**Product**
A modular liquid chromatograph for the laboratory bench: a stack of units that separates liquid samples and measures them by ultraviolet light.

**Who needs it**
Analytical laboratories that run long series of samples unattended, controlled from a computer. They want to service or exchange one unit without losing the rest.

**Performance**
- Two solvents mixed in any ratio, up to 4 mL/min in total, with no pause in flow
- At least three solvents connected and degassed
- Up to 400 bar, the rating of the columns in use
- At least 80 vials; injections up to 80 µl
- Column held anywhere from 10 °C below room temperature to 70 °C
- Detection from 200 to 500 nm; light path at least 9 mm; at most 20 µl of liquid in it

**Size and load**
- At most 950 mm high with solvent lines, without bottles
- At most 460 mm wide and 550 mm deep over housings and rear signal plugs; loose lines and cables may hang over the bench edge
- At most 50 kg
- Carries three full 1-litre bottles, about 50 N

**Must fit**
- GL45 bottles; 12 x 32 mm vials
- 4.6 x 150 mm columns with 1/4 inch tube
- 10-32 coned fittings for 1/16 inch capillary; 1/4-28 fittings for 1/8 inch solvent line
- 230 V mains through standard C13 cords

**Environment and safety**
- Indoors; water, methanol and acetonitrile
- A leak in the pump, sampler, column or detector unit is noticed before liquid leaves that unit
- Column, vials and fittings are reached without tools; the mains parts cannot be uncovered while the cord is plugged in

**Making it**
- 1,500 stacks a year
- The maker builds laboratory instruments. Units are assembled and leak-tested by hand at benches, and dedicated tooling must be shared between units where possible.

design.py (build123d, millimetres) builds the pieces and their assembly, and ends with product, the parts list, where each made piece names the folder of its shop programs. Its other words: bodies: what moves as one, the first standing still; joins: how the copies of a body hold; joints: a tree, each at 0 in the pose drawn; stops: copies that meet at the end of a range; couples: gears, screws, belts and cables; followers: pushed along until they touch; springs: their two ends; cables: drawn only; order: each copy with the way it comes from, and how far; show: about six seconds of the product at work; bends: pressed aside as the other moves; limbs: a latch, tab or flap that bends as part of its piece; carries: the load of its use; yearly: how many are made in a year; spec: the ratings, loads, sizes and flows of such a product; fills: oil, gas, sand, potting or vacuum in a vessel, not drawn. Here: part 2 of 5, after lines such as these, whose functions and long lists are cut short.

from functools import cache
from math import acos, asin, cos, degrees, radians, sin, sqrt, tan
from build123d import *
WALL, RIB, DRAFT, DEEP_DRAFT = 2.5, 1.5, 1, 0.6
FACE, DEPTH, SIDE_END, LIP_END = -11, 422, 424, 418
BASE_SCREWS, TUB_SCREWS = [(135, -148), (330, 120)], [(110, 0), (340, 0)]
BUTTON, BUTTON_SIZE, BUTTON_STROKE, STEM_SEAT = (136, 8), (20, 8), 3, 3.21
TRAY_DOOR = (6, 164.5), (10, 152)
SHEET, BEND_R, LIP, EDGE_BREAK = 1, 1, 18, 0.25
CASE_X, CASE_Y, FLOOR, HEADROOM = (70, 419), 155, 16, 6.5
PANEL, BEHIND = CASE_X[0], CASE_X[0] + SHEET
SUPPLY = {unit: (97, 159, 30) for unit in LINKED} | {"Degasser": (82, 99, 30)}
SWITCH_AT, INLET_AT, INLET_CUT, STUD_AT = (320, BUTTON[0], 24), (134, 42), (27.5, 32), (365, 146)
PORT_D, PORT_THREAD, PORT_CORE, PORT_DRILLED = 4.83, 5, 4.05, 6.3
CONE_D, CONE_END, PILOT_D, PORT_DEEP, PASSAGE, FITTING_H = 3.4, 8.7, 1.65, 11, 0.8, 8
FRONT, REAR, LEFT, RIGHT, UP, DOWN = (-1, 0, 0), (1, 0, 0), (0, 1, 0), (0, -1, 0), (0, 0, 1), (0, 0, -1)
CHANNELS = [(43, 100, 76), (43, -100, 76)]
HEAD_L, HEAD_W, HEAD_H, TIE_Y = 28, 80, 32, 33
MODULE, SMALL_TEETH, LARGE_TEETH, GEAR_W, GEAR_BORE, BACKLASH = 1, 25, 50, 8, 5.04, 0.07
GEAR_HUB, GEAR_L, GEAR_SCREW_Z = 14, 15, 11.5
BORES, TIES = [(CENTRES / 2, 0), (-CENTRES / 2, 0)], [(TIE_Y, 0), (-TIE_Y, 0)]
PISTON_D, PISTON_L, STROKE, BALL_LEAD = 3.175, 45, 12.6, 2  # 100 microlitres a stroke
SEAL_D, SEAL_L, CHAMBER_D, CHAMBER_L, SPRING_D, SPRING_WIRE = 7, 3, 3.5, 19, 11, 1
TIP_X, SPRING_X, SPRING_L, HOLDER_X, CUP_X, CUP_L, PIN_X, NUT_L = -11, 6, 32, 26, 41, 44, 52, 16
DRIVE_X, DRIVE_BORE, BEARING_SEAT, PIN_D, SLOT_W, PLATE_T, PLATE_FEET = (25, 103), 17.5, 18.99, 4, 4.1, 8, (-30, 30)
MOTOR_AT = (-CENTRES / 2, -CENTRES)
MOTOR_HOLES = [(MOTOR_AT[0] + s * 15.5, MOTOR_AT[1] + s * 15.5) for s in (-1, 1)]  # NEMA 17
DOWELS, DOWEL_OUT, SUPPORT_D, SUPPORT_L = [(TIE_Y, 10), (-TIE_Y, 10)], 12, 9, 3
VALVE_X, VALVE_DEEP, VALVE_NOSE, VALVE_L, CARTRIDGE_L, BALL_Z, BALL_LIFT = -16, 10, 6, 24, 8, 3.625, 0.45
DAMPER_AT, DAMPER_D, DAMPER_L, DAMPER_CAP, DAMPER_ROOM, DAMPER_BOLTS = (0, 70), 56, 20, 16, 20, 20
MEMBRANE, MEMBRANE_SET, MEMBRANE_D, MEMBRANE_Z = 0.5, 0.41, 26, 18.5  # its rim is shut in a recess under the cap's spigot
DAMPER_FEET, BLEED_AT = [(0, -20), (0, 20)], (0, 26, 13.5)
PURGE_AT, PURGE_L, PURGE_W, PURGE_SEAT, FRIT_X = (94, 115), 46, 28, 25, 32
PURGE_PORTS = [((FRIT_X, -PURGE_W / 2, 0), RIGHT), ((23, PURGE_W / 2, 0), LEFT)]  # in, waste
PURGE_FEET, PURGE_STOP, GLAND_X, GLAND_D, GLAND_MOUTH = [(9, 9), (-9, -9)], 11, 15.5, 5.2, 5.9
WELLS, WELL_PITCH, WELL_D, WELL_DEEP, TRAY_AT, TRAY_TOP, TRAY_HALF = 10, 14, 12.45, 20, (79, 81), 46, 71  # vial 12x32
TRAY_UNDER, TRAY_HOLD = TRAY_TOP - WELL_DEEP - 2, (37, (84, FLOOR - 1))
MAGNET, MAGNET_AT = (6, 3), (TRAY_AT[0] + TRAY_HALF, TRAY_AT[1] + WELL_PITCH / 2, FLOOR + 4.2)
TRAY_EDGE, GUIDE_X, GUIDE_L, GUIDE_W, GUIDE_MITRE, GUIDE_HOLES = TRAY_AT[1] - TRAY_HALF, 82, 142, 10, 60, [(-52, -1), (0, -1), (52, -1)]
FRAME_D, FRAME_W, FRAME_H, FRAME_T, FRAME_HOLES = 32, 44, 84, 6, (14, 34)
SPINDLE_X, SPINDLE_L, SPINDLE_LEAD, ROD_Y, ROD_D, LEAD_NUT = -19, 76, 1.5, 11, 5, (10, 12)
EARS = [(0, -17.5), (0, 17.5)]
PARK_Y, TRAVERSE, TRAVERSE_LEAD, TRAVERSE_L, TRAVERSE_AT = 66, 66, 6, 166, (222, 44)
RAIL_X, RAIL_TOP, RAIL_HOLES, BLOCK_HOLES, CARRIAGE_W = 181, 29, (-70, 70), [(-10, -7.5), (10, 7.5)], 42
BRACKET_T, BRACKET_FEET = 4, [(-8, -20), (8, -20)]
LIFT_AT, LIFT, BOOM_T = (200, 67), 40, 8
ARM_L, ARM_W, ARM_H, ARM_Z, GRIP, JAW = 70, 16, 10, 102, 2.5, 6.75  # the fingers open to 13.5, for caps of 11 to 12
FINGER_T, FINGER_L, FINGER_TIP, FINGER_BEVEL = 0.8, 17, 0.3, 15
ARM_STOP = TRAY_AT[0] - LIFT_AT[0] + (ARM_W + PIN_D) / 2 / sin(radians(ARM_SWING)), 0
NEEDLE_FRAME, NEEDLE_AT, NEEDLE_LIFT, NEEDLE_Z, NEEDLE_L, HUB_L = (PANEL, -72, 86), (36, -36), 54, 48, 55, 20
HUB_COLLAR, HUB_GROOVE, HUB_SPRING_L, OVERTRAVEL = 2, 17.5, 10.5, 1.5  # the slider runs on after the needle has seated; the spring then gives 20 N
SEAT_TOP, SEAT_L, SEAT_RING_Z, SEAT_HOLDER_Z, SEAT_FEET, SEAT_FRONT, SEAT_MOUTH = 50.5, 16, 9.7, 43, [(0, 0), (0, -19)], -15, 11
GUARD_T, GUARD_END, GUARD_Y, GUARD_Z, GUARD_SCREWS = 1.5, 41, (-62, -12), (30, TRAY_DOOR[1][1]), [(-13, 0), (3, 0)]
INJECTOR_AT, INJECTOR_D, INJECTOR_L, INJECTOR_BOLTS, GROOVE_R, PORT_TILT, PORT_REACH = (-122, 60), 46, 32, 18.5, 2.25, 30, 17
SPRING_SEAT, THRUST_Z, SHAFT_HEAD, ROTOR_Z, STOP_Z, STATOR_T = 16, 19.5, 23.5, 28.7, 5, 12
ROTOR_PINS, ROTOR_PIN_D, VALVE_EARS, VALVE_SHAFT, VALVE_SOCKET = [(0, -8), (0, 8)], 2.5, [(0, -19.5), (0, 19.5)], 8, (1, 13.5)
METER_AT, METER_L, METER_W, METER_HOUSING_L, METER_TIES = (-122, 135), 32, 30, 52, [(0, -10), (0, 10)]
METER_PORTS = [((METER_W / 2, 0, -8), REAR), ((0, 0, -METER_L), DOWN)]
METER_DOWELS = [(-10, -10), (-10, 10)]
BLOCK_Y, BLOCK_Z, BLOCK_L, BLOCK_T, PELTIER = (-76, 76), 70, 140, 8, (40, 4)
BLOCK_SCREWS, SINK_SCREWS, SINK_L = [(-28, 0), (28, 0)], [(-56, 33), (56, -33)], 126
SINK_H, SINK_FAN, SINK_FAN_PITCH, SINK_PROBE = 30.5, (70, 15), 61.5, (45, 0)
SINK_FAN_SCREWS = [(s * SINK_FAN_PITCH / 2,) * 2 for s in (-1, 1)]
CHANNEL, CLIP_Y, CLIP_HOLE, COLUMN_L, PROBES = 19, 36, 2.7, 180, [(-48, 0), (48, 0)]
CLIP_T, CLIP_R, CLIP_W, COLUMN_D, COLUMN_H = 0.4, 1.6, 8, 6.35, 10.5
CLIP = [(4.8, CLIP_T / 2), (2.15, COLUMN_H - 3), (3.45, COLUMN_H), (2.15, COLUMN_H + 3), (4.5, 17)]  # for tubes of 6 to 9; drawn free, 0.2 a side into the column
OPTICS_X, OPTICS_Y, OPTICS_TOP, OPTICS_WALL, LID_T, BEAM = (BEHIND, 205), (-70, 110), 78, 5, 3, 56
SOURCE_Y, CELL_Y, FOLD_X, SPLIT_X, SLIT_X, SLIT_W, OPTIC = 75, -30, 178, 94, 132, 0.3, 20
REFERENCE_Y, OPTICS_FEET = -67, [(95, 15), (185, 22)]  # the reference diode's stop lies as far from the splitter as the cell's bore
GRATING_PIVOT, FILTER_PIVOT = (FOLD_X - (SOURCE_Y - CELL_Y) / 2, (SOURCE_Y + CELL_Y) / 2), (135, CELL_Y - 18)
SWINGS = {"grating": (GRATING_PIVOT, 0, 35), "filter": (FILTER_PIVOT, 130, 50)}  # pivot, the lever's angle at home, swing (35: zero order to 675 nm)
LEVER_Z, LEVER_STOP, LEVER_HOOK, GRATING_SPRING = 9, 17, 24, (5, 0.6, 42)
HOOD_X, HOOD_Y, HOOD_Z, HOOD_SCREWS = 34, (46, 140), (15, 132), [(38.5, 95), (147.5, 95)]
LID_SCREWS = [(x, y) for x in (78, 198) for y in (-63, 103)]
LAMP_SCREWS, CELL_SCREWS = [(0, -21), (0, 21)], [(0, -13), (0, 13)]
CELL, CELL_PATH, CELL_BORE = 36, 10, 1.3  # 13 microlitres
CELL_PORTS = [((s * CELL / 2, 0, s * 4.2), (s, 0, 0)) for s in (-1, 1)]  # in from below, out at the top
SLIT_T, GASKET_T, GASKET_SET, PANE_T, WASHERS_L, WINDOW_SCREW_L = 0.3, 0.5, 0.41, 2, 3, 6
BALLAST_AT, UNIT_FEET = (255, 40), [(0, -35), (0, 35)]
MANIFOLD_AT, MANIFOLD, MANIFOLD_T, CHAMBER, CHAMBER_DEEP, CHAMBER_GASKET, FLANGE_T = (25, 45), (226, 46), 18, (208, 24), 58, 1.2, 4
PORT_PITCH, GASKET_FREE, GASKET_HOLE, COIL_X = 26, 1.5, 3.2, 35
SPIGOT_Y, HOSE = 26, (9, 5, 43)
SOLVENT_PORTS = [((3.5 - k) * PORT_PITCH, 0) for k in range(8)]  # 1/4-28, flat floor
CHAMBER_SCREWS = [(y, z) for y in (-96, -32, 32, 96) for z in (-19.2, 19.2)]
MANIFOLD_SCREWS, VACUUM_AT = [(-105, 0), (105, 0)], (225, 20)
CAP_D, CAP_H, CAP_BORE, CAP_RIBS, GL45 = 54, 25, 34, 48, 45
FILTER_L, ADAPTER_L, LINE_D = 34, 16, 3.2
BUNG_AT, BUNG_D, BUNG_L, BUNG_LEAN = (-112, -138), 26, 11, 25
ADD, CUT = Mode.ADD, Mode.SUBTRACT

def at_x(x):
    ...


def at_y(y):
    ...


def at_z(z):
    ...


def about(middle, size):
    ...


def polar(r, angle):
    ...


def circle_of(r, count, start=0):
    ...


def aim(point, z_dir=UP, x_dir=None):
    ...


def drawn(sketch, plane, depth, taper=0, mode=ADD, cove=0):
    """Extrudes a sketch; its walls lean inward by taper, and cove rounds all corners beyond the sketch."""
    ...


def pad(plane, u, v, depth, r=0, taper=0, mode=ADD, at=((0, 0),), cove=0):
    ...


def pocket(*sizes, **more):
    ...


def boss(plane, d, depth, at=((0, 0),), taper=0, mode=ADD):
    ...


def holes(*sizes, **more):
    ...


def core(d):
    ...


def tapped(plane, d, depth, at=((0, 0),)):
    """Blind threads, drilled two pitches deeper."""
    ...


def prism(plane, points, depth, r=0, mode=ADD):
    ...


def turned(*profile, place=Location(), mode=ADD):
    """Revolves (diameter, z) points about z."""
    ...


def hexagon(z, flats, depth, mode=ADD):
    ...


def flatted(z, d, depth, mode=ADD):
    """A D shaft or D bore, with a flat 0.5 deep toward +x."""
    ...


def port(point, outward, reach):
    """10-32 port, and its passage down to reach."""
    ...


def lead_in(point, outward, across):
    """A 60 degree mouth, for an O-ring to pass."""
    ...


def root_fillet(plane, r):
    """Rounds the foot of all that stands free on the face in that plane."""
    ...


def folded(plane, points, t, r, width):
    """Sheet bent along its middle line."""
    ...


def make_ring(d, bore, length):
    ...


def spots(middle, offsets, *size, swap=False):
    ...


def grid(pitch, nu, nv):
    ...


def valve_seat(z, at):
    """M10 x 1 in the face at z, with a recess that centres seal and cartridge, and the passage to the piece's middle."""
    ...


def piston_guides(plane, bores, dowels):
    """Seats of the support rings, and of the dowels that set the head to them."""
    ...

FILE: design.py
def make_piston_housing():
    with BuildPart() as housing:
        pad(at_x(0), about(0, HEAD_W), about(0, HEAD_H), DRIVE_X[0])
        piston_guides(at_x(0), BORES, DOWELS)
        holes(at_x(SPRING_X), 12, DRIVE_X[0], BORES)
        holes(at_x(0), 5.5, DRIVE_X[0], TIES)
    return housing.part


def make_piston_holder():
    with BuildPart() as holder:
        turned((0, 0), (7, 0), (8, 0.5), (8, 12), (12, 12), (12, 14.5), (11, 15), (0, 15))
        holes(at_z(0), 3.15, TIP_X + PISTON_L - HOLDER_X)
        holes(at_z(0), 3, 9)
    return holder.part


def make_piston_spring():
    return make_ring(SPRING_D, SPRING_D - 2 * SPRING_WIRE, SPRING_L)


def make_push_cup():
    d = DRIVE_BORE - 0.06
    with BuildPart() as cup:
        turned((0, 0), (d - 1, 0), (d, 0.5), (d, CUP_L - 0.5), (d - 1, CUP_L), (0, CUP_L))
        holes(at_z(4), 9, CUP_L)
        holes(at_z(CUP_L), 13.98, -NUT_L)
        holes(at_x(0), PIN_D - 0.02, DRIVE_BORE, [(0, PIN_X - CUP_X)])
    return cup.part


def make_drive_housing():
    front, rear = DRIVE_X
    with BuildPart() as housing:
        pad(at_x(front), about(0, HEAD_W), about(0, HEAD_H), rear - front)
        holes(at_x(front), DRIVE_BORE, rear - front, BORES)
        holes(at_x(rear), BEARING_SEAT, -6, BORES)  # 626
        tapped(at_x(front), 5, 14, TIES)
        tapped(at_x(rear), 4, -10, TIES)
        with BuildSketch(at_z(HEAD_H / 2)):  # the slots keep the cups from turning, and end their strokes
            for (y, _), stroke in zip(BORES, (STROKE, STROKE / 2)):
                with Locations((PIN_X, y)):
                    SlotOverall(stroke + PIN_D, SLOT_W)
        extrude(amount=-8, mode=CUT)
    return housing.part


def make_motor_plate():
    x, foot = DRIVE_X[1], FLOOR - CHANNELS[0][2]
    with BuildPart() as plate:
        pad(at_x(x), about(0, HEAD_W), (foot, HEAD_H / 2), PLATE_T)
        holes(at_x(x), 15, PLATE_T, BORES)
        holes(at_x(x), 22.1, PLATE_T, [MOTOR_AT])
        for at, d, head in ((TIES, 4.5, 8), (MOTOR_HOLES, 3.4, 6.5)):
            holes(at_x(x), d, PLATE_T, at)
            holes(at_x(x + 4), head, PLATE_T, at)
        tapped(at_z(foot), 3, 7, [(x + PLATE_T / 2, y) for y in PLATE_FEET])
    return plate.part


def make_gear(teeth):
    pitch_r = MODULE * teeth / 2
    base_r, root_r = pitch_r * cos(radians(20)), pitch_r - 1.25 * MODULE

    def flank(r, middle, side):  # a point of the involute
        roll = acos(min(base_r / r, 1))
        return polar(r, middle + side * (90 / teeth + degrees(tan(radians(20)) - radians(20) - tan(roll) + roll - BACKLASH / 2 / pitch_r)))

    radii, step = (root_r, pitch_r, pitch_r + MODULE), 360 / teeth
    with BuildPart() as gear:
        with BuildSketch():
            with BuildLine(mode=Mode.PRIVATE) as tooth:
                for side in (-1, 1):
                    ThreePointArc(*[flank(r, 0, side) for r in radii])
                Line(flank(radii[2], 0, -1), flank(radii[2], 0, 1))
                Line(flank(root_r, 0, 1), flank(root_r, step, -1))
            make_face([edge.rotate(Axis.Z, k * step) for k in range(teeth) for edge in tooth.edges()])
        extrude(amount=GEAR_W, dir=UP)
        boss(at_z(0), GEAR_HUB, GEAR_L)
        flatted(0, GEAR_BORE, GEAR_L, CUT)
        holes(at_x(0), 3, GEAR_HUB / 2, [(0, GEAR_SCREW_Z)])
    return gear.part


def disc(d, length):
    turned((0, 0), (d - 1, 0), (d, 0.5), (d, length - 0.5), (d - 1, length), (0, length))


def make_damper_body():
    """Its room is full of thin silicone oil, which backs the membrane, gives as a spring and passes the pressure to the sensor."""
    with BuildPart() as body:
        disc(DAMPER_D, DAMPER_L)
        holes(at_z(MEMBRANE_Z), MEMBRANE_D, DAMPER_L)
        holes(at_z(MEMBRANE_Z), DAMPER_ROOM, -9.5)
        holes(at_y(BLEED_AT[1]), 8.5, 3, [BLEED_AT[::2]])  # filled and bled here
        tapped(at_y(BLEED_AT[1]), 4, -6.5, [BLEED_AT[::2]])
        holes(at_y(0), 2, BLEED_AT[1], [BLEED_AT[::2]])
        holes(at_z(0), 10, DAMPER_L)  # M10 x 1 for the pressure sensor
        tapped(at_z(DAMPER_L), 6, -12, circle_of(DAMPER_BOLTS, 6))
        tapped(at_z(0), 4, 7, DAMPER_FEET)
    return body.part


DAMPER_PORTS = [((x, y, DAMPER_CAP), UP) for x, y in circle_of(7, 3)]


def make_damper_cap():
    spigot, high = MEMBRANE_D - 0.08, DAMPER_L - MEMBRANE_Z - MEMBRANE_SET
    with BuildPart() as cap:
        turned((0, 0), (spigot, 0), (spigot, high), (DAMPER_D - 1, high), (DAMPER_D, high + 0.5), (DAMPER_D, DAMPER_CAP - 0.5), (DAMPER_D - 1, DAMPER_CAP), (0, DAMPER_CAP))
        holes(at_z(0), DAMPER_ROOM, 1)  # the two channels mix here
        holes(at_z(0), 6.6, DAMPER_CAP, circle_of(DAMPER_BOLTS, 6))
        for place in DAMPER_PORTS:
            port(*place, DAMPER_CAP)
    return cap.part


def make_damper_membrane():
    return make_ring(MEMBRANE_D - 0.2, 0, MEMBRANE)


def make_purge_body():
    with BuildPart() as body:
        pad(at_x(0), about(0, PURGE_W), about(0, PURGE_W), PURGE_L)
        holes(at_x(0), 8, 8)
        holes(at_x(0), core(8), GLAND_X)
        lead_in((GLAND_X, 0, 0), FRONT, GLAND_MOUTH)
        holes(at_x(0), GLAND_D, PURGE_SEAT)
        holes(at_x(0), 1.5, FRIT_X + 1)
        holes(at_x(0), 4.5, PURGE_L, PURGE_FEET)
        holes(at_x(0), 7.5, 4.5, PURGE_FEET)
        holes(at_z(0), 3, PURGE_W, [(PURGE_STOP, 0)])  # its screw stops the stem after one turn
        valve_seat(PURGE_W / 2, (FRIT_X, 0))
        for place in PURGE_PORTS:
            port(*place, PURGE_W / 2 - 0.5)
    return body.part


def make_purge_stem():
    """Origin: where the 60 degree point meets the seat's edge."""
    with BuildPart() as stem:
        turned((0, -0.6), (0.8, -0.6), (3, 1.3), (3, 4), (5.1, 4), (5.1, 5.5), (3.5, 5.5), (3.5, 6.9), (5.1, 6.9), (5.1, 10), (6.6, 10), (6.6, 11.5), (3.5, 11.5),
               (3.5, 16), (6.6, 16), (6.6, 18), (8, 18.7), (8, 26.3), (6.6, 27), (6, 27), (6, 41.5), (5, 42), (0, 42))
    return stem.part


KNOB_BORE = 5.92, 13


def make_purge_knob(bore=KNOB_BORE[0], taper=0):
    with BuildPart() as knob:
        with BuildSketch() as flutes:
            Polygon(*[polar(r, 12 * k + a) for k in range(30) for r, a in ((13.5, -3), (13.5, 3), (12.9, 6))], align=None)
        drawn(flutes, at_z(0), 16, DEEP_DRAFT)
        holes(at_z(0), 21.5, 13.5, taper=DRAFT)
        boss(at_z(13.5), 10.5, -12, taper=DRAFT)
        holes(at_z(0), bore, KNOB_BORE[1], taper=taper)
        holes(at_z(16), 20, -0.4)
    return knob.part


# ==== Sampler
def make_vial_tray():
    x, y = TRAY_AT
    inside, rim = about(y, 2 * (TRAY_HALF - WALL)), (WELLS - 1) * WELL_PITCH / 2 + 4.8
    edge = [p for a, _ in grid(WELL_PITCH, WELLS - 1, 1) for p in ((a, rim), (a, -rim), (rim, a), (-rim, a))]
    with BuildPart() as tray:
        pad(at_z(FLOOR), (FACE + 1, x + TRAY_HALF), about(y, 2 * TRAY_HALF), TRAY_TOP - FLOOR, taper=DEEP_DRAFT)
        pad(at_z(FLOOR), (FACE, FACE + 3), (TRAY_DOOR[0][0] + 0.6, TRAY_DOOR[0][1] - 0.6), 32, taper=DEEP_DRAFT)
        pad(at_z(FLOOR), (FACE + 1, x + TRAY_HALF - 1), (TRAY_EDGE - 2, TRAY_EDGE + 2), 2, 1.8)  # runs under the guide's lip
        pocket(at_z(FLOOR), (FACE + 3, 160), inside, TRAY_UNDER - FLOOR, taper=DEEP_DRAFT)
        pocket(at_z(FLOOR), (FACE + 3, x - TRAY_HALF), inside, TRAY_TOP - WALL - FLOOR, taper=DEEP_DRAFT)
        pad(at_z(TRAY_UNDER), (MAGNET_AT[0] - 4.5, MAGNET_AT[0] - 0.2), about(MAGNET_AT[1], 9), FLOOR - TRAY_UNDER, taper=DEEP_DRAFT)  # the magnet pulls the tray onto its stop
        holes(at_x(MAGNET_AT[0]), MAGNET[0] - 0.09, -MAGNET[1], [MAGNET_AT[1:]])
        holes(at_x(FACE), TRAY_HOLD[0], 5, [TRAY_HOLD[1]])  # finger hold
        holes(at_z(TRAY_TOP), WELL_D, -WELL_DEEP, spots(TRAY_AT, grid(WELL_PITCH, WELLS, WELLS)), DEEP_DRAFT)
        holes(at_z(TRAY_TOP), WELL_D + 1, -1, spots(TRAY_AT, grid(WELL_PITCH, WELLS, WELLS)), 30)
        with BuildSketch(at_z(FLOOR)) as cores:  # between the wells
            for side, places in ((5, grid(WELL_PITCH, WELLS - 1, WELLS - 1)), (2.8, edge)):
                with Locations(*spots(TRAY_AT, places)):
                    Rectangle(side, side, rotation=45)
        drawn(cores, at_z(FLOOR), TRAY_TOP - FLOOR - 3, DEEP_DRAFT, CUT)
    return tray.part


GUIDE_SECTION = [(y - GUIDE_W / 2, z) for y, z in ((0, 0), (GUIDE_W - 2, 0), (GUIDE_W - 2, 2.4), (GUIDE_W, 2.4), (GUIDE_W, 6), (0, 6))]


def make_tray_guide():
    """The mitred ends of the pair make a funnel."""
    flare = GUIDE_W / 2 * tan(radians(GUIDE_MITRE))
    with BuildPart() as guide:
        prism(at_x(-GUIDE_L), GUIDE_SECTION, 2 * GUIDE_L)
        prism(at_z(0), [(x * (GUIDE_L / 2 - y * flare), y * GUIDE_W / 2) for x, y in ((-1, -1), (1, -1), (1, 1), (-1, 1))], 6, mode=Mode.INTERSECT)
        holes(at_z(0), 3, 6, GUIDE_HOLES)
    return guide.part


RODS = [(SPINDLE_X, -ROD_Y), (SPINDLE_X, ROD_Y)]
FRAME_SECTION = [(0, 0), (0, FRAME_H), (-FRAME_D, FRAME_H), (-FRAME_D, FRAME_H - FRAME_T), (-FRAME_T, FRAME_H - FRAME_T), (-FRAME_T, FRAME_T),
                 (-FRAME_D, FRAME_T), (-FRAME_D, 0)]


def make_lift_frame():
    with BuildPart() as frame:
        prism(at_y(-FRAME_W / 2), FRAME_SECTION, FRAME_W)
        holes(at_z(0), ROD_D - 0.02, FRAME_H, RODS)
        holes(at_z(FRAME_H), 10.1, -FRAME_T, [(SPINDLE_X, 0)])
        holes(at_z(FRAME_H), 3, -FRAME_T, spots((SPINDLE_X, 0), EARS))
        holes(at_x(0), 4, -FRAME_T, [(0, z) for z in FRAME_HOLES])
    return frame.part


def slider_bores(high):
    holes(at_z(0), ROD_D + 0.08, high, RODS)
    holes(at_z(0), LEAD_NUT[0] - 0.08, high, [(SPINDLE_X, 0)])


def make_lift_slider():
    high, pivot = FRAME_H - 2 * FRAME_T - LIFT, (TRAY_AT[0] - LIFT_AT[0], 0)
    with BuildPart() as slider:
        pad(at_z(0), (pivot[0] - 14, -FRAME_T - 1), about(0, FRAME_W), BOOM_T)
        pad(at_z(0), (1 - FRAME_D, -FRAME_T - 1), about(0, FRAME_W), high)
        slider_bores(high)
        holes(at_z(0), 10.1, BOOM_T, [pivot])
        holes(at_z(0), PIN_D - 0.08, BOOM_T, [ARM_STOP])
        holes(at_z(0), 3, BOOM_T, spots(pivot, EARS))
    return slider.part


def make_needle_slider():
    high, (x, y) = FRAME_H - 2 * FRAME_T - NEEDLE_LIFT, (NEEDLE_AT[0] - NEEDLE_FRAME[0], NEEDLE_AT[1] - NEEDLE_FRAME[1])
    with BuildPart() as slider:
        pad(at_z(0), (x - 10, -FRAME_T - 1), (-17, y + 9), high)
        slider_bores(high)
        holes(at_z(0), 8, high, [(x, y)])
        holes(at_z(0), 12, high + OVERTRAVEL - HUB_GROOVE + HUB_COLLAR + HUB_SPRING_L, [(x, y)])
    return slider.part


def make_carriage():
    (x, z), back, top = TRAVERSE_AT, LIFT_AT[0], LIFT_AT[1] + FRAME_HOLES[1] + 7
    with BuildPart() as carriage:
        prism(at_y(-CARRIAGE_W / 2), [(RAIL_X - 17, RAIL_TOP), (x + 9, RAIL_TOP), (x + 9, z + 9), (back + 8, z + 9), (back + 8, top), (back, top),
                                      (back, RAIL_TOP + 9), (RAIL_X - 17, RAIL_TOP + 9)], CARRIAGE_W, 3.5)
        holes(at_y(-CARRIAGE_W / 2), LEAD_NUT[0] - 0.03, CARRIAGE_W, [TRAVERSE_AT])
        holes(at_z(RAIL_TOP), 3.4, 9, spots((RAIL_X, 0), BLOCK_HOLES))
        holes(at_x(back), 4.5, 8, [(0, LIFT_AT[1] + h) for h in FRAME_HOLES])
    return carriage.part


BRACKET_W, BRACKET_SECTION = 28, [(0, 0), (0, 52), (-BRACKET_T, 52), (-BRACKET_T, BRACKET_T), (-28, BRACKET_T), (-28, 0)]


def make_motor_bracket():
    z = TRAVERSE_AT[1] - FLOOR
    with BuildPart() as bracket:
        prism(at_x(-BRACKET_W / 2), BRACKET_SECTION, BRACKET_W)
        holes(at_y(0), 10.1, -BRACKET_T, [(0, z)])
        holes(at_y(0), 3, -BRACKET_T, spots((0, z), EARS))
        holes(at_z(0), 3, BRACKET_T, BRACKET_FEET)
    return bracket.part


ARM_END = -ARM_L - JAW
ROD_END = -ARM_L + JAW + FINGER_T
ARM_WINDOW, ARM_POCKET, ACTUATOR_X = (ARM_END + 4, -58), (-64, -30), (-57, -33)


def make_gripper_arm():
    with BuildPart() as arm:
        pad(at_z(0), (ARM_END, 8.5), about(0, ARM_W), ARM_H)
        holes(at_z(0), 6, ARM_H)
        holes(at_x(0), 3, 10, [(0, ARM_H / 2)])
        pocket(at_z(0), ARM_WINDOW, about(0, 12), ARM_H, 2.2)  # the needle passes here
        pocket(at_z(1), ARM_POCKET, about(0, 8), ARM_H, 2.2)
        holes(at_x(ARM_END), 2, 5, [(0, ARM_H / 2)])
        holes(at_y(0), 3, ARM_W, [(sum(ACTUATOR_X) / 2, ARM_H / 2)])
    return arm.part


def make_finger():
    with BuildPart() as finger:
        pad(at_z(0), (-FINGER_L, 4), about(0, 6), FINGER_T, 1)
        holes(at_z(0), 2.2, FINGER_T)
        pocket(at_z(0), (-14.5, -6.5), about(0, 3.2), FINGER_T, 0.5)  # the whole height of the vial's cap centres in this slot
        prism(at_y(-4), spots((-FINGER_L, FINGER_TIP), [(0, 0), polar(4, FINGER_BEVEL), (0, 2)]), 8, mode=CUT)
    return finger.part


NEEDLE_D, NEEDLE_BORE, NEEDLE_POINT = 0.8, 0.3, (0.6, 1)


def make_needle():
    with BuildPart() as needle:
        turned((NEEDLE_BORE, 0), (NEEDLE_POINT[0], 0), (NEEDLE_D, NEEDLE_POINT[1]), (NEEDLE_D, NEEDLE_L), (NEEDLE_BORE, NEEDLE_L))
    return needle.part


def make_needle_hub():
    with BuildPart() as hub:
        turned((0, 0), (11, 0), (11.93, 0.5), (11.93, HUB_COLLAR), (7.94, HUB_COLLAR), (7.94, HUB_GROOVE), (7, HUB_GROOVE), (7, HUB_GROOVE + 0.95),
               (7.94, HUB_GROOVE + 0.95), (7.94, HUB_L - 0.3), (7.3, HUB_L), (0, HUB_L))
        port((0, 0, HUB_L), UP, HUB_L)
        holes(at_z(0), 0.85, HUB_L - PORT_DEEP)
    return hub.part


def make_needle_spring():
    return make_ring(SPRING_D, SPRING_D - 2 * SPRING_WIRE, HUB_SPRING_L)


def make_needle_seat():
    """An O-ring keeps it in its holder; a blade under its flange levers it out."""
    low, high = about(SEAT_RING_Z, 1.4)
    with BuildPart() as seat:
        turned((0, 0), (9, 0), (9.94, 0.5), (9.94, low), (8.5, low), (8.5, high), (9.94, high), (9.94, SEAT_L - 2.5), (12.5, SEAT_L - 2.5), (12.5, SEAT_L - 1.7),
               (15, SEAT_L - 1.7), (15, SEAT_L), (3.5, SEAT_L), (0.4, SEAT_L - 2.68), (0, SEAT_L - 2.68))
        port((0, 0, 0), DOWN, 12)
        holes(at_z(0), 0.4, SEAT_L)
    return seat.part


def make_seat_holder():
    back = PANEL - NEEDLE_AT[0]
    with BuildPart() as holder:
        prism(at_y(-18), [(SEAT_FRONT, -5), (back - 10, -5), (back - 10, -24), (back, -24), (back, 5), (SEAT_FRONT, 5)], 26)
        holes(at_z(-5), 10, 10)
        lead_in((0, 0, 5), UP, SEAT_MOUTH)
        tapped(at_x(back), 4, -6.5, SEAT_FEET)
        tapped(at_x(SEAT_FRONT), 3, 7.5, GUARD_SCREWS)
    return holder.part


GUARD_X = NEEDLE_AT[0] + SEAT_FRONT - GUARD_T
GUARD_LINE = [(GUARD_END, GUARD_Y[1]), (GUARD_X + GUARD_T / 2, GUARD_Y[1]), (GUARD_X + GUARD_T / 2, GUARD_Y[0])]
GUARD_HOLES = spots((NEEDLE_AT[1], SEAT_HOLDER_Z), GUARD_SCREWS)


def make_needle_guard():
    """Stands between the tray's door and the needle; the arm comes round it from behind."""
    with BuildPart() as guard:
        folded(at_z(GUARD_Z[0]), GUARD_LINE, GUARD_T, GUARD_T, GUARD_Z[1] - GUARD_Z[0])
        holes(at_x(GUARD_X), 3.4, GUARD_T, GUARD_HOLES)
        pocket(at_x(GUARD_X), about(NEEDLE_AT[1], 4), (56, 130), GUARD_T, 1.5, at=grid(9, 3, 1))
    return guard.part


SECTOR = spots((-3, 0), [(0, 0), polar(40, -30), polar(40, 30)])


def make_injector_body():
    with BuildPart() as body:
        disc(INJECTOR_D, INJECTOR_L)
        holes(at_z(0), 12, INJECTOR_L)
        holes(at_z(SPRING_SEAT), 26.5, INJECTOR_L)
        tapped(at_z(INJECTOR_L), 4, -10, circle_of(INJECTOR_BOLTS, 3))
        tapped(at_z(0), 3, 7, VALVE_EARS)
        prism(at_z(0), SECTOR, STOP_Z + 3, 3, CUT)  # the stop screw swings 60 degrees in it
    return body.part


def make_injector_shaft(broached=True):
    with BuildPart() as shaft:
        turned((0, 1.5), (11, 1.5), (11.95, 2), (11.95, SHAFT_HEAD), (22, SHAFT_HEAD), (22, ROTOR_Z), (0, ROTOR_Z))
        holes(at_z(0), VALVE_SHAFT - 1, 18)
        if broached:
            flatted(0, VALVE_SHAFT + 0.05, VALVE_SOCKET[1], CUT)
        holes(at_x(0), 3, 7, [(0, STOP_Z)])
        holes(at_z(SHAFT_HEAD), ROTOR_PIN_D - 0.02, ROTOR_Z, ROTOR_PINS)
    return shaft.part


GROOVES, GROOVE_W, GROOVE_DEEP = [(polar(GROOVE_R, a), polar(GROOVE_R, a + 60)) for a in (60, 180, 300)], 1, 0.3


def make_rotor_seal():
    high = INJECTOR_L - ROTOR_Z
    with BuildPart() as rotor:
        turned((0, 0), (22, 0), (22, high - 0.5), (8, high - 0.5), (8, high), (0, high))
        holes(at_z(0), ROTOR_PIN_D + 0.05, high, ROTOR_PINS)
        with BuildSketch(at_z(high)):
            for start, end in GROOVES:
                SlotCenterPoint((Vector(start) + Vector(end)) / 2, end, GROOVE_W)
        extrude(amount=-GROOVE_DEEP, dir=UP, mode=CUT)
    return rotor.part


STATOR_PORTS = [((*polar(GROOVE_R + PORT_REACH * sin(radians(PORT_TILT)), a), PORT_REACH * cos(radians(PORT_TILT))),
                 (*polar(sin(radians(PORT_TILT)), a), cos(radians(PORT_TILT)))) for a in range(30, 360, 60)]  # metering, pump, column, seat, waste, plug


def make_stator(stock=0):
    def dome(z):  # diameter of the cone on which the ports stand square
        return 2 * (GROOVE_R + (PORT_REACH - z * cos(radians(PORT_TILT))) / sin(radians(PORT_TILT))), z

    with BuildPart() as stator:
        turned((0, -stock), (INJECTOR_D, -stock), (INJECTOR_D, STATOR_T), dome(STATOR_T), dome(18), (0, 18))
        holes(at_z(0), 4.5, 18, circle_of(INJECTOR_BOLTS, 3))
        holes(at_z(STATOR_T), 7.5, 6, circle_of(INJECTOR_BOLTS, 3))
        for place in STATOR_PORTS:
            port(*place, PORT_REACH + 0.5)
    return stator.part


def make_metering_head():
    with BuildPart() as head:
        pad(at_z(0), about(0, METER_W), about(0, METER_W), -METER_L)
        holes(at_z(0), SEAL_D, -SEAL_L)
        holes(at_z(0), CHAMBER_D, -CHAMBER_L)
        holes(at_z(0), 4.5, -METER_L, METER_TIES)
        holes(at_z(0), PIN_D + 0.04, -DOWEL_OUT - 1, METER_DOWELS)
        for place in METER_PORTS:
            port(*place, 14)
    return head.part


def make_metering_housing():
    with BuildPart() as housing:
        turned((0, 0), (12.8, 0), (12.8, SHEET), (42, SHEET), (42, METER_HOUSING_L), (0, METER_HOUSING_L))
        piston_guides(at_z(0), [(0, 0)], METER_DOWELS)
        holes(at_z(SPRING_X), 12.5, METER_HOUSING_L)
        tapped(at_z(SHEET), 4, 9, METER_TIES)
        tapped(at_z(METER_HOUSING_L), 3, -7, EARS)
    return housing.part


# ==== Thermostat
def make_heat_block():
    with BuildPart() as block:
        pad(at_y(-BLOCK_L / 2), (-BLOCK_T, 0), about(0, 3 * CHANNEL + 4), BLOCK_L)
        pad(at_y(-BLOCK_L / 2), (-22, 0), about(0, 4), BLOCK_L, at=grid(CHANNEL, 1, 4))
        pocket(at_y(-BLOCK_L / 2), (-BLOCK_T, 2 - BLOCK_T), about(-CHANNEL, 1.7), BLOCK_L)  # the preheating capillary lies here
        holes(at_x(0), 3.4, -BLOCK_T, BLOCK_SCREWS)
        holes(at_x(0), 4.05, -BLOCK_T, PROBES)
        holes(at_x(0), 2.5, -BLOCK_T, [(-CLIP_Y, CHANNEL), (CLIP_Y, CHANNEL)])
    return block.part


def make_heat_sink():
    with BuildPart() as sink:
        pad(at_y(-SINK_L / 2), (0, 5), about(0, 79.5), SINK_L)
        pad(at_y(-SINK_L / 2), (0, SINK_H), about(0, 2.5), SINK_L, at=grid(11, 1, 8))
        holes(at_x(0), 3, 5, BLOCK_SCREWS + SINK_SCREWS + SINK_FAN_SCREWS)
        holes(at_x(0), 4.05, 5, [SINK_PROBE])
    return sink.part


CLIP_LINE = [(-x, z) for x, z in reversed(CLIP)] + CLIP


def make_column_clip():
    with BuildPart() as clip:
        folded(at_y(-CLIP_W / 2), CLIP_LINE, CLIP_T, CLIP_R, CLIP_W)
        holes(at_z(0), CLIP_HOLE, CLIP_T)
    return clip.part


# ==== Detector. One mirror collimates the slit's light, the other focuses the spectrum on the cell; no holmium filter
MIRRORS = [aim((FOLD_X, y, BEAM), (*polar(1, a), 0), UP) for y, a in ((SOURCE_Y, 22.5), (CELL_Y, -22.5))]  # the optics' faces; z points to their backs
SPLITTER = aim((SPLIT_X, CELL_Y, BEAM), (-1, 1, 0), UP)


def optic_seats(z):
    """Level planes whose y axes lie in the milled faces of the housing's three pillars."""
    backs = [*[place * Pos(0, 0, 5) for place in MIRRORS], SPLITTER * Pos(0, 14, 1)]
    return [Plane((back.position.X, back.position.Y, z), back.z_axis.direction, UP) for back in backs]


def optics_casting(stock=0):
    """The housing as cast, with stock on its rim and its front."""
    (x0, x1), (y0, y1), top, t = OPTICS_X, OPTICS_Y, OPTICS_TOP + stock, OPTICS_WALL
    deep = FLOOR + t - top
    pad(at_z(top), (x0 - 2, x1), (y0, y1), FLOOR - top, 4, DRAFT)
    with BuildSketch(at_z(top)) as rooms:
        with Locations(((x0 + x1) / 2, (y0 + y1) / 2)):
            Rectangle(x1 - x0 - 2 * t, y1 - y0 - 2 * t)
        with Locations(*LID_SCREWS):
            Rectangle(10, 10, mode=CUT)
        with Locations((SLIT_X + t - 1, SOURCE_Y - 30)):  # walls of the lamp's room
            Rectangle(t, 100, align=(Align.MAX, Align.MIN), mode=CUT)
            Rectangle(100, t - 1, align=(Align.MAX, Align.MIN), mode=CUT)
        fillet(rooms.vertices(), 3)
    hollow = extrude(rooms.sketch, deep, taper=DRAFT, mode=Mode.PRIVATE)
    add([room.fillet(1.8, room.faces().sort_by(Axis.Z)[0].edges()) for room in hollow.solids()], mode=CUT)
    for seat in optic_seats(FLOOR + t):
        pad(seat, (-1.5, 5.5), about(0, 14), BEAM + OPTIC / 2 - FLOOR - t, 1.5, DRAFT)

def make_optics_housing():
    with BuildPart() as housing:
        optics_casting(1)
        pad(at_z(FLOOR), (BEHIND, 300), about(0, 300), OPTICS_TOP - FLOOR, mode=Mode.INTERSECT)
        tapped(at_z(OPTICS_TOP), 3, -7, LID_SCREWS)
        holes(at_z(FLOOR), 3, OPTICS_WALL, OPTICS_FEET)
        for seat in optic_seats(BEAM - OPTIC / 2):
            pocket(seat, (-5, 0), about(0, OPTIC), OPTIC + 1)
        holes(at_x(BEHIND), 30, 10, [(SOURCE_Y, BEAM)])
        holes(at_x(SLIT_X), 12, -10, [(SOURCE_Y, BEAM)])
        holes(at_x(SLIT_X), 7, 10, [(SOURCE_Y, BEAM)])
        holes(at_x(BEHIND), 4, 10, [(CELL_Y, BEAM)])
        holes(at_x(BEHIND), 3, 9, spots((SOURCE_Y, BEAM), LAMP_SCREWS, swap=True) + spots((CELL_Y, BEAM), CELL_SCREWS, swap=True))
        holes(at_y(REFERENCE_Y), 8.1, -5, [(SPLIT_X, BEAM)])
        holes(at_y(REFERENCE_Y), CELL_BORE, 5, [(SPLIT_X, BEAM)])
    return housing.part


STOP_ANGLE = degrees(asin(3 / LEVER_STOP))
LEVER_STOPS = [p for pivot, home, swing in SWINGS.values() for p in spots(pivot, [polar(LEVER_STOP, home + a) for a in (-STOP_ANGLE, swing + STOP_ANGLE)])]
SPRING_POST = GRATING_PIVOT[0] + LEVER_HOOK, GRATING_PIVOT[1] - GRATING_SPRING[2] - 3
LID_TAPS = [*LEVER_STOPS, SPRING_POST, *[p for pivot, home, _ in SWINGS.values() for p in spots(pivot, circle_of(EARS[1][1], 2, home + 90))]]


def make_optics_lid(drilled=True):
    with BuildPart() as lid:
        pad(at_z(0), (OPTICS_X[0] + 0.5, OPTICS_X[1]), OPTICS_Y, LID_T, 4)
        holes(at_z(0), 3.4, LID_T, LID_SCREWS)
        holes(at_z(0), 10.2, LID_T, [GRATING_PIVOT, FILTER_PIVOT])
        if drilled:
            holes(at_z(0), 3, LID_T, LID_TAPS)
    return lid.part


def make_slit():
    with BuildPart() as slit:
        boss(at_z(0), 11.8, SLIT_T)
        pocket(at_z(0), about(0, 4), about(0, SLIT_W), SLIT_T)
    return slit.part


HOLDER_STEP = -5, 14.5


def make_grating_holder():
    """Its step brings the grating's face onto the axis. A second one carries the order filter."""
    with BuildPart() as holder:
        pad(at_z(0), (-12, 6), about(0, 12), 28)
        pocket(at_z(HOLDER_STEP[1]), (HOLDER_STEP[0], 7), about(0, 14), 14)
        holes(at_z(0), 6.05, HOLDER_STEP[1])
        holes(at_x(0), 3, 6, [(0, LEVER_Z - LID_T - 1)])
    return holder.part


def make_grating_spring():
    d, wire, length = GRATING_SPRING
    return make_ring(d, d - 2 * wire, length)


HOOD_LINE = [(PANEL - SHEET / 2, HOOD_Y[1] + 14), *[(x, y) for y, way in zip(HOOD_Y[::-1], (1, -1)) for x in (PANEL - SHEET / 2, HOOD_X)[::way]], (PANEL - SHEET / 2, HOOD_Y[0] - 14)]


def make_lamp_hood():
    """Covers the lamp's base and its leads, from the leak pan to the top."""
    with BuildPart() as hood:
        folded(at_z(HOOD_Z[0]), HOOD_LINE, SHEET, BEND_R, HOOD_Z[1] - HOOD_Z[0])
        holes(at_x(PANEL), 4.5, -SHEET, HOOD_SCREWS)
        pocket(at_x(HOOD_X - 1), about(sum(HOOD_Y) / 2, 16), about(0, 3), 2, 1, at=[(y, z) for y, _ in grid(22, 3, 1) for z in (48, 56)])
    return hood.part


def make_flow_cell():
    with BuildPart() as cell:
        Box(CELL, CELL, CELL)
        holes(at_z(-CELL / 2), CELL_BORE, CELL)
        holes(at_z(-CELL / 2), 3.4, CELL, CELL_SCREWS)
        for side in (-1, 1):
            holes(at_z(side * CELL_PATH / 2), core(8), side * CELL)
            holes(at_z(side * CELL / 2), 8, -side * 9)
        for place in CELL_PORTS:
            port(*place, CELL / 2)
    return cell.part


def make_window_screw():
    with BuildPart() as screw:
        turned((3, 0), (6.6, 0), (8, 0.7), (8, WINDOW_SCREW_L - 0.7), (6.6, WINDOW_SCREW_L), (3, WINDOW_SCREW_L))
        pocket(at_z(WINDOW_SCREW_L), about(0, 10), about(0, 1.5), -1.2)
    return screw.part


def make_cell_gasket():
    return make_ring(6.8, 2, GASKET_T)


# ==== Degasser
def flange(x, depth):
    pad(at_x(x), about(0, MANIFOLD[0]), about(0, MANIFOLD[1]), depth)


def make_manifold():
    with BuildPart() as manifold:
        flange(0, MANIFOLD_T)
        tapped(at_x(0), 6.35, 6.2, SOLVENT_PORTS)
        holes(at_x(0), 1.5, MANIFOLD_T, SOLVENT_PORTS)
        tapped(at_x(MANIFOLD_T), 6.35, -6.2, SOLVENT_PORTS)
        tapped(at_x(0), 3, 7, MANIFOLD_SCREWS)
        tapped(at_x(MANIFOLD_T), 3, -9, CHAMBER_SCREWS)
    return manifold.part


def make_chamber_gasket():
    with BuildPart() as gasket:
        flange(0, GASKET_FREE)
        pocket(at_x(0), about(0, CHAMBER[0]), about(0, CHAMBER[1]), 2, 3)
        holes(at_x(0), GASKET_HOLE, 2, CHAMBER_SCREWS)
    return gasket.part


def make_vacuum_chamber():
    (long, high), t = CHAMBER, 3
    with BuildPart() as chamber:
        pad(at_x(0), about(0, MANIFOLD[0]), about(0, MANIFOLD[1]), FLANGE_T, 2, DRAFT)
        pad(at_x(0), about(0, long + 2 * t), about(0, high + 2 * t), CHAMBER_DEEP + t, 6, DRAFT)
        root_fillet(at_x(FLANGE_T), t / 2)
        pocket(at_x(0), about(0, long), about(0, high), CHAMBER_DEEP, 3, DRAFT, cove=t / 2)
        pad(at_x(CHAMBER_DEEP), about(0, 2.2), about(0, high + 2), 4 - CHAMBER_DEEP, taper=DEEP_DRAFT, at=grid(52, 3, 1))
        rests = [(y, z) for y, _ in grid(2 * PORT_PITCH, 4, 1) for z in (-10.7, 10.7)]  # the coils lie between them
        pad(at_x(CHAMBER_DEEP), about(0, 2.2), about(0, 5), 14 - CHAMBER_DEEP, taper=DEEP_DRAFT, at=rests)
        boss(at_x(CHAMBER_DEEP + t), 6, 10, [(SPIGOT_Y, 0)], DRAFT)
        holes(at_x(CHAMBER_DEEP), 3, 14, [(SPIGOT_Y, 0)], DRAFT)
        holes(at_x(0), 3.6, FLANGE_T, CHAMBER_SCREWS)
    return chamber.part


def make_vacuum_hose():
    return make_ring(*HOSE)


# ==== Bottle heads
def make_bottle_cap():
    with BuildPart() as cap:  # GL45
        turned((GL45, 0), (CAP_D, 0), (CAP_D - 0.2, 3), (51, 3), (50, CAP_H - 1), (48, CAP_H), (CAP_BORE, CAP_H), (CAP_BORE, CAP_H - 2), (GL45, CAP_H - 2))
        with BuildSketch(at_z(3)) as ribs:
            with PolarLocations(25.2, CAP_RIBS):
                Rectangle(2.4, 1.9)
        drawn(ribs, at_z(3), CAP_H - 5, DRAFT)
    return cap.part


def make_cap_insert():
    with BuildPart() as insert:
        turned((0, 0), (40, 0), (40, 3), (33, 3), (33, 6), (0, 6))
        holes(at_z(0), LINE_D, 6)
        holes(at_z(0), 1.5, 6, [(9, 0)])  # vent
    return insert.part


def make_filter_adapter():
    with BuildPart() as adapter:
        turned((0, 0), (6, 0), (6, 6), (11, 6), (12, 6.5), (12, ADAPTER_L - 1), (10, ADAPTER_L), (0, ADAPTER_L))
        holes(at_z(0), 3.1, ADAPTER_L)
    return adapter.part


WASTE_HOLES = circle_of(3.5, 3)


def make_waste_bung():
    with BuildPart() as bung:
        turned((0, 0), (BUNG_D, 0), (BUNG_D, 2), (15, 2), (15, BUNG_L - 1), (14, BUNG_L), (0, BUNG_L))
        holes(at_z(0), 1.6, BUNG_L, [(0, 0), *WASTE_HOLES])  # the middle one vents
    return bung.part


# ==== Bought parts
def make_screw(d, length):
    head = {2: 3.8, 2.5: 4.5, 3: 5.5, 4: 7, 5: 8.5, 6: 10}[d]
    with BuildPart() as screw:
        turned((0, -length), (d, -length), (d, 0), (head, 0), (head, d), (0, d))
        hexagon(d, 0.8 * d, -0.55 * d, CUT)
    return screw.part


def make_nut():
    with BuildPart() as nut:
        hexagon(0, 5.5, 2.4)
        holes(at_z(0), 3, 2.4)
    return nut.part


def make_pan_screw(d, length):
    with BuildPart() as screw:
        turned((0, -length), (d - 0.7, -length), (d, 0.4 - length), (d, 0), (5.5, 0), (5.5, 1.2), (3.4, 2.4), (0, 2.4))
        for size in ((3, 0.7), (0.7, 3)):
            pocket(at_z(2.4), about(0, size[0]), about(0, size[1]), -1.3)
    return screw.part


def make_set_screw(length):
    with BuildPart() as screw:
        turned((0, -length), (2.3, -length), (3, 0.35 - length), (3, 0), (0, 0))
        hexagon(0, 1.5, -1.5, CUT)
    return screw.part


def make_fitting(blank=False):
    """Nut, ferrule and the end of the capillary."""
    with BuildPart() as fitting:
        turned((0, -PORT_DEEP), (1.59, -PORT_DEEP), (1.59, -CONE_END), (PILOT_D, -CONE_END), (CONE_D, -PORT_DRILLED), (CONE_D, -4.4), (PORT_D, -4.4), (PORT_D, 4), (0, 4))
        hexagon(4, 6.35, FITTING_H - 4)
        if not blank:
            holes(at_z(FITTING_H), 0.6, -20)
    return fitting.part


def make_solvent_nut():
    with BuildPart() as nut:
        turned((LINE_D, -8), (5, -8), (5, -5.5), (6.35, -5.5), (6.35, 4), (9, 4), (9, 14), (LINE_D, 14))
    return nut.part


def make_cartridge():
    with BuildPart() as cartridge:
        turned((1, 0), (6, 0), (6, CARTRIDGE_L), (0, CARTRIDGE_L), (0, 4.82), (2.8, 4.82), (2.8, 3), (1, 3))
        pocket(at_z(4), about(0, 2.6), about(0, 0.6), 4)
    return cartridge.part


def make_piston_seal():
    """Its lips, drawn free, open toward the pressure."""
    with BuildPart() as seal:
        turned((PISTON_D, SEAL_L), (PISTON_D, 1.5), (PISTON_D - 0.25, 0.8), (PISTON_D - 0.25, 0), (PISTON_D + 1, 0), (PISTON_D + 1, 1.8),
               (SEAL_D - 1, 1.8), (SEAL_D - 1, 0), (SEAL_D + 0.25, 0), (SEAL_D + 0.25, 0.8), (SEAL_D, 1.5), (SEAL_D, SEAL_L))
    return seal.part


def make_ball():
    with BuildPart() as ball:
        Sphere(0.8)
    return ball.part


def make_o_ring(bore):
    with BuildPart() as ring:
        Torus((bore + 1) / 2, 0.5)
    return ring.part


def make_e_clip():
    with BuildPart() as clip:
        boss(at_z(0), 14, 0.9)
        holes(at_z(0), 7, 0.9)
        pocket(at_z(0), (0, 8), about(0, 5.84), 0.9)
    return clip.part


def make_ball_screw():
    """Origin: the shoulder that bears on the bearing."""
    with BuildPart() as screw:
        turned((0, -44), (8, -44), (8, -3), (9.5, -3), (9.5, 0), (6, 0), (6, 15), (0, 15))
        flatted(15, 5, GEAR_L)
    return screw.part


def make_pump_motor():
    with BuildPart() as motor:
        pad(at_z(0), about(0, 42.3), about(0, 42.3), -48)
        chamfer(motor.edges().filter_by(Axis.Z), 4.5)
        boss(at_z(0), 22, 2)
        holes(at_z(2), 5.05, -12)
        holes(at_z(0), 3, -4.5, grid(31, 2, 2))
    return motor.part


def make_shaft(d, length, flat):
    with BuildPart() as shaft:
        boss(at_z(-10), d, 10 + length - flat)
        flatted(length - flat, d, flat)
    return shaft.part


def eared(span, d, t):
    """Mounting flange with two ears along y."""
    with BuildSketch() as sketch:
        SlotCenterToCenter(span, 8, rotation=90)
        Circle(d / 2)
    extrude(sketch.sketch, -t)
    holes(at_z(0), 3.4, -t, grid(span, 1, 2))


def make_can_motor(length, d=27, shaft=6, ears=EARS):
    with BuildPart() as motor:
        eared(2 * ears[1][1], d, 2)
        boss(at_z(0), d, -length)
        boss(at_z(0), 10, 1.5)
        holes(at_z(1.5), shaft + 0.05, -21.5 if length > 30 else -11.5)
    return motor.part


def make_spindle(length):
    with BuildPart() as spindle:
        boss(at_z(-10), 6, length + 10)
    return spindle.part


def make_rail():
    half = TRAVERSE + 17.5
    with BuildPart() as rail:
        pad(at_z(0), about(0, 12), about(0, 2 * half + 8), 8)
        pocket(at_z(4.5), about(0, 2), about(0, 2 * half), 2, at=grid(12, 2, 1))
        pad(at_z(8), about(0, 8), about(0, 4), 3, at=grid(2 * half + 4, 1, 2))
        holes(at_z(0), 3, 7, [(0, y) for y in RAIL_HOLES])
    return rail.part


def make_rail_block():
    with BuildPart() as block:
        pad(at_z(3), about(0, 27), about(0, 35), 10)
        pocket(at_z(3), about(0, 12.06), about(0, 35), 5.03)
        pad(at_z(4.53), about(0, 1.9), about(0, 35), 1.94, at=grid(12, 2, 1))
        holes(at_z(13), 3, -3.5, BLOCK_HOLES)
    return block.part


def make_gripper_actuator():
    with BuildPart() as actuator:
        pad(at_z(0), about(0, 8), about(0, 8), ACTUATOR_X[1] - ACTUATOR_X[0])
        pocket(at_z(0), about(0, 4.06), about(0, 4.06), 14 + ROD_END - ACTUATOR_X[0])
    return actuator.part


def make_gripper_rod():
    with BuildPart() as rod:
        pad(at_z(0), about(0, 4), about(0, 4), 14)
        holes(at_z(0), 2, 5)
    return rod.part


def make_vial():
    with BuildPart() as vial:
        turned((0, 0), (11.6, 0), (11.6, 22), (8.5, 25), (8.5, 27.5), (11, 27.5), (11, 33), (6, 33), (6, 24), (9.8, 21), (9.8, 1), (0, 1))
    return vial.part


def make_column():
    with BuildPart() as column:
        boss(at_z(-COLUMN_L / 2), COLUMN_D, COLUMN_L)
        for s in (-1, 1):
            boss(at_z(s * COLUMN_L / 2), 8, -s * 4)
            hexagon(s * (COLUMN_L / 2 - 4), 10, -s * 16)
            port((0, 0, s * COLUMN_L / 2), (0, 0, s), COLUMN_L / 2)
    return column.part


def make_membrane_coil():
    with BuildPart() as coil:
        with BuildLine() as run:
            FilletPolyline((-8, PORT_PITCH / 2), (COIL_X + 13, PORT_PITCH / 2), (COIL_X + 13, -PORT_PITCH / 2), (-8, -PORT_PITCH / 2), radius=12)
        turned((18, -8), (38, -8), (38, 8), (18, 8), place=Pos(COIL_X, 0))
        boss(at_x(-8), LINE_D, COIL_X + 1, grid(PORT_PITCH, 2, 1))
        with BuildSketch(Plane(origin=run.line @ 0, z_dir=REAR)):
            Circle(0.75)
        sweep(path=run.line, mode=CUT)
    return coil.part


def make_pressure_sensor():
    with BuildPart() as sensor:
        turned((0, -8), (10, -8), (10, 0), (16, 0), (16, 34), (0, 34))
        hexagon(2, 17, 7)
    return sensor.part


def make_lamp():
    with BuildPart() as lamp:
        eared(2 * LAMP_SCREWS[1][1], 35, 2)
        turned((0, -16), (22, -16), (22, 0), (29.8, 0), (29.8, 46), (20, 52), (0, 52))
    return lamp.part


def make_sample_diode():
    with BuildPart() as diode:
        eared(2 * CELL_SCREWS[1][1], 16, 2)
        boss(at_z(0), 14, -10)
    return diode.part


def make_floor_unit(high, barb=False):
    with BuildPart() as unit:
        pad(at_z(0), about(0, 56), about(0, 90), high, 4)
        holes(at_z(0), 3, 7, UNIT_FEET)
        if barb:
            place = aim((-28, MANIFOLD_AT[0] + SPIGOT_Y - VACUUM_AT[1], MANIFOLD_AT[1] - FLOOR), FRONT)
            turned((3, 0), (5.2, 0), (5.2, 6), (6, 6), (4.8, 10), (3, 10), place=place)
    return unit.part


TERMINALS = [(30 - 9.5 * k, -8, 17) for k in range(5)]  # neutral, earth, live, minus, plus


def make_supply(unit):
    wide, long, high = SUPPLY[unit]
    with BuildPart() as supply:
        pad(at_z(0), about(0, wide), (-long, 0), high)
        pocket(at_z(15), about(0, wide), (-17, 0), high)
        boss(at_z(15), 6.5, 2, [t[:2] for t in TERMINALS])
        pocket(at_z(high), about(0, 3), (10 - long, -27), -1, at=grid(10, 7, 1))
    return supply.part


def make_fan(size, deep, pitch):
    with BuildPart() as fan:
        pad(at_z(0), about(0, size), about(0, size), deep, 3)
        holes(at_z(0), size - 3, deep)
        holes(at_z(0), 3.5, deep, grid(pitch, 2, 2))
        boss(at_z(0), 31, deep)
        with Locations((0, 0, deep / 2)), PolarLocations(size / 4 + 6.5, 7):
            Box(size / 2 - 15, 1.2, 0.72 * deep, rotation=(35, 0, 0))
    return fan.part


def barbs(half, grip):
    """Snaps that spring out behind a panel."""
    for s in (-1, 1):
        prism(at_y(-4), [(s * (half - 0.5), -grip - 0.1), (s * (half + 0.6), -grip - 0.1), (s * (half - 0.5), -grip - 4)], 8)


INLET_PINS = [(-7, 3), (7, 3), (0, 7)]


def make_inlet():
    with BuildPart() as inlet:  # IEC 60320 C14
        pad(at_z(0), about(0, 31), about(0, 36), 3, 2)
        pad(at_z(0), about(0, INLET_CUT[0] - 0.4), about(0, INLET_CUT[1] - 0.4), -24, 2.3)
        prism(at_z(3), [(-12.3, -3.3), (12.3, -3.3), (12.3, 8.3), (7.3, 13.3), (-7.3, 13.3), (-12.3, 8.3)], -16.5, mode=CUT)
        pad(at_z(-14), about(0, 2), about(0, 4), 15.5, at=INLET_PINS)
        pad(at_z(-24), about(0, 0.8), about(0, 6.3), -8, at=INLET_PINS)
        pocket(at_z(3), about(0, 24), about(-10.2, 8), -0.5)
        barbs(INLET_CUT[0] / 2, SHEET)
    return inlet.part


def make_port_cap():
    with BuildPart() as cap:
        pad(at_z(0), about(0, 44), about(0, 17), 7, 3)
        pad(at_z(0), about(0, 39.6), about(0, 11.6), -6)
        barbs(20, SHEET)
        boss(at_z(0), 8, 5, grid(47, 2, 1))
        holes(at_z(5), 3, -4, grid(49, 2, 1))
    return cap.part


def make_switch():
    screw = BASE_SCREWS[1][0] - SWITCH_AT[0], BASE_SCREWS[1][1] - SWITCH_AT[1]
    with BuildPart() as switch:
        pad(at_x(0), about(0, 14), about(0, 16), 24)
        pad(at_z(-8), about(screw[0], 10), (screw[1] - 4, 0), 1)
        holes(at_z(-8), 3.2, 1, [screw])
        holes(at_x(0), 3.36, 5 + BUTTON_STROKE)
        pad(at_x(24), about(0, 0.8), about(0, 4.8), 6, at=grid(8, 2, 1))
    return switch.part
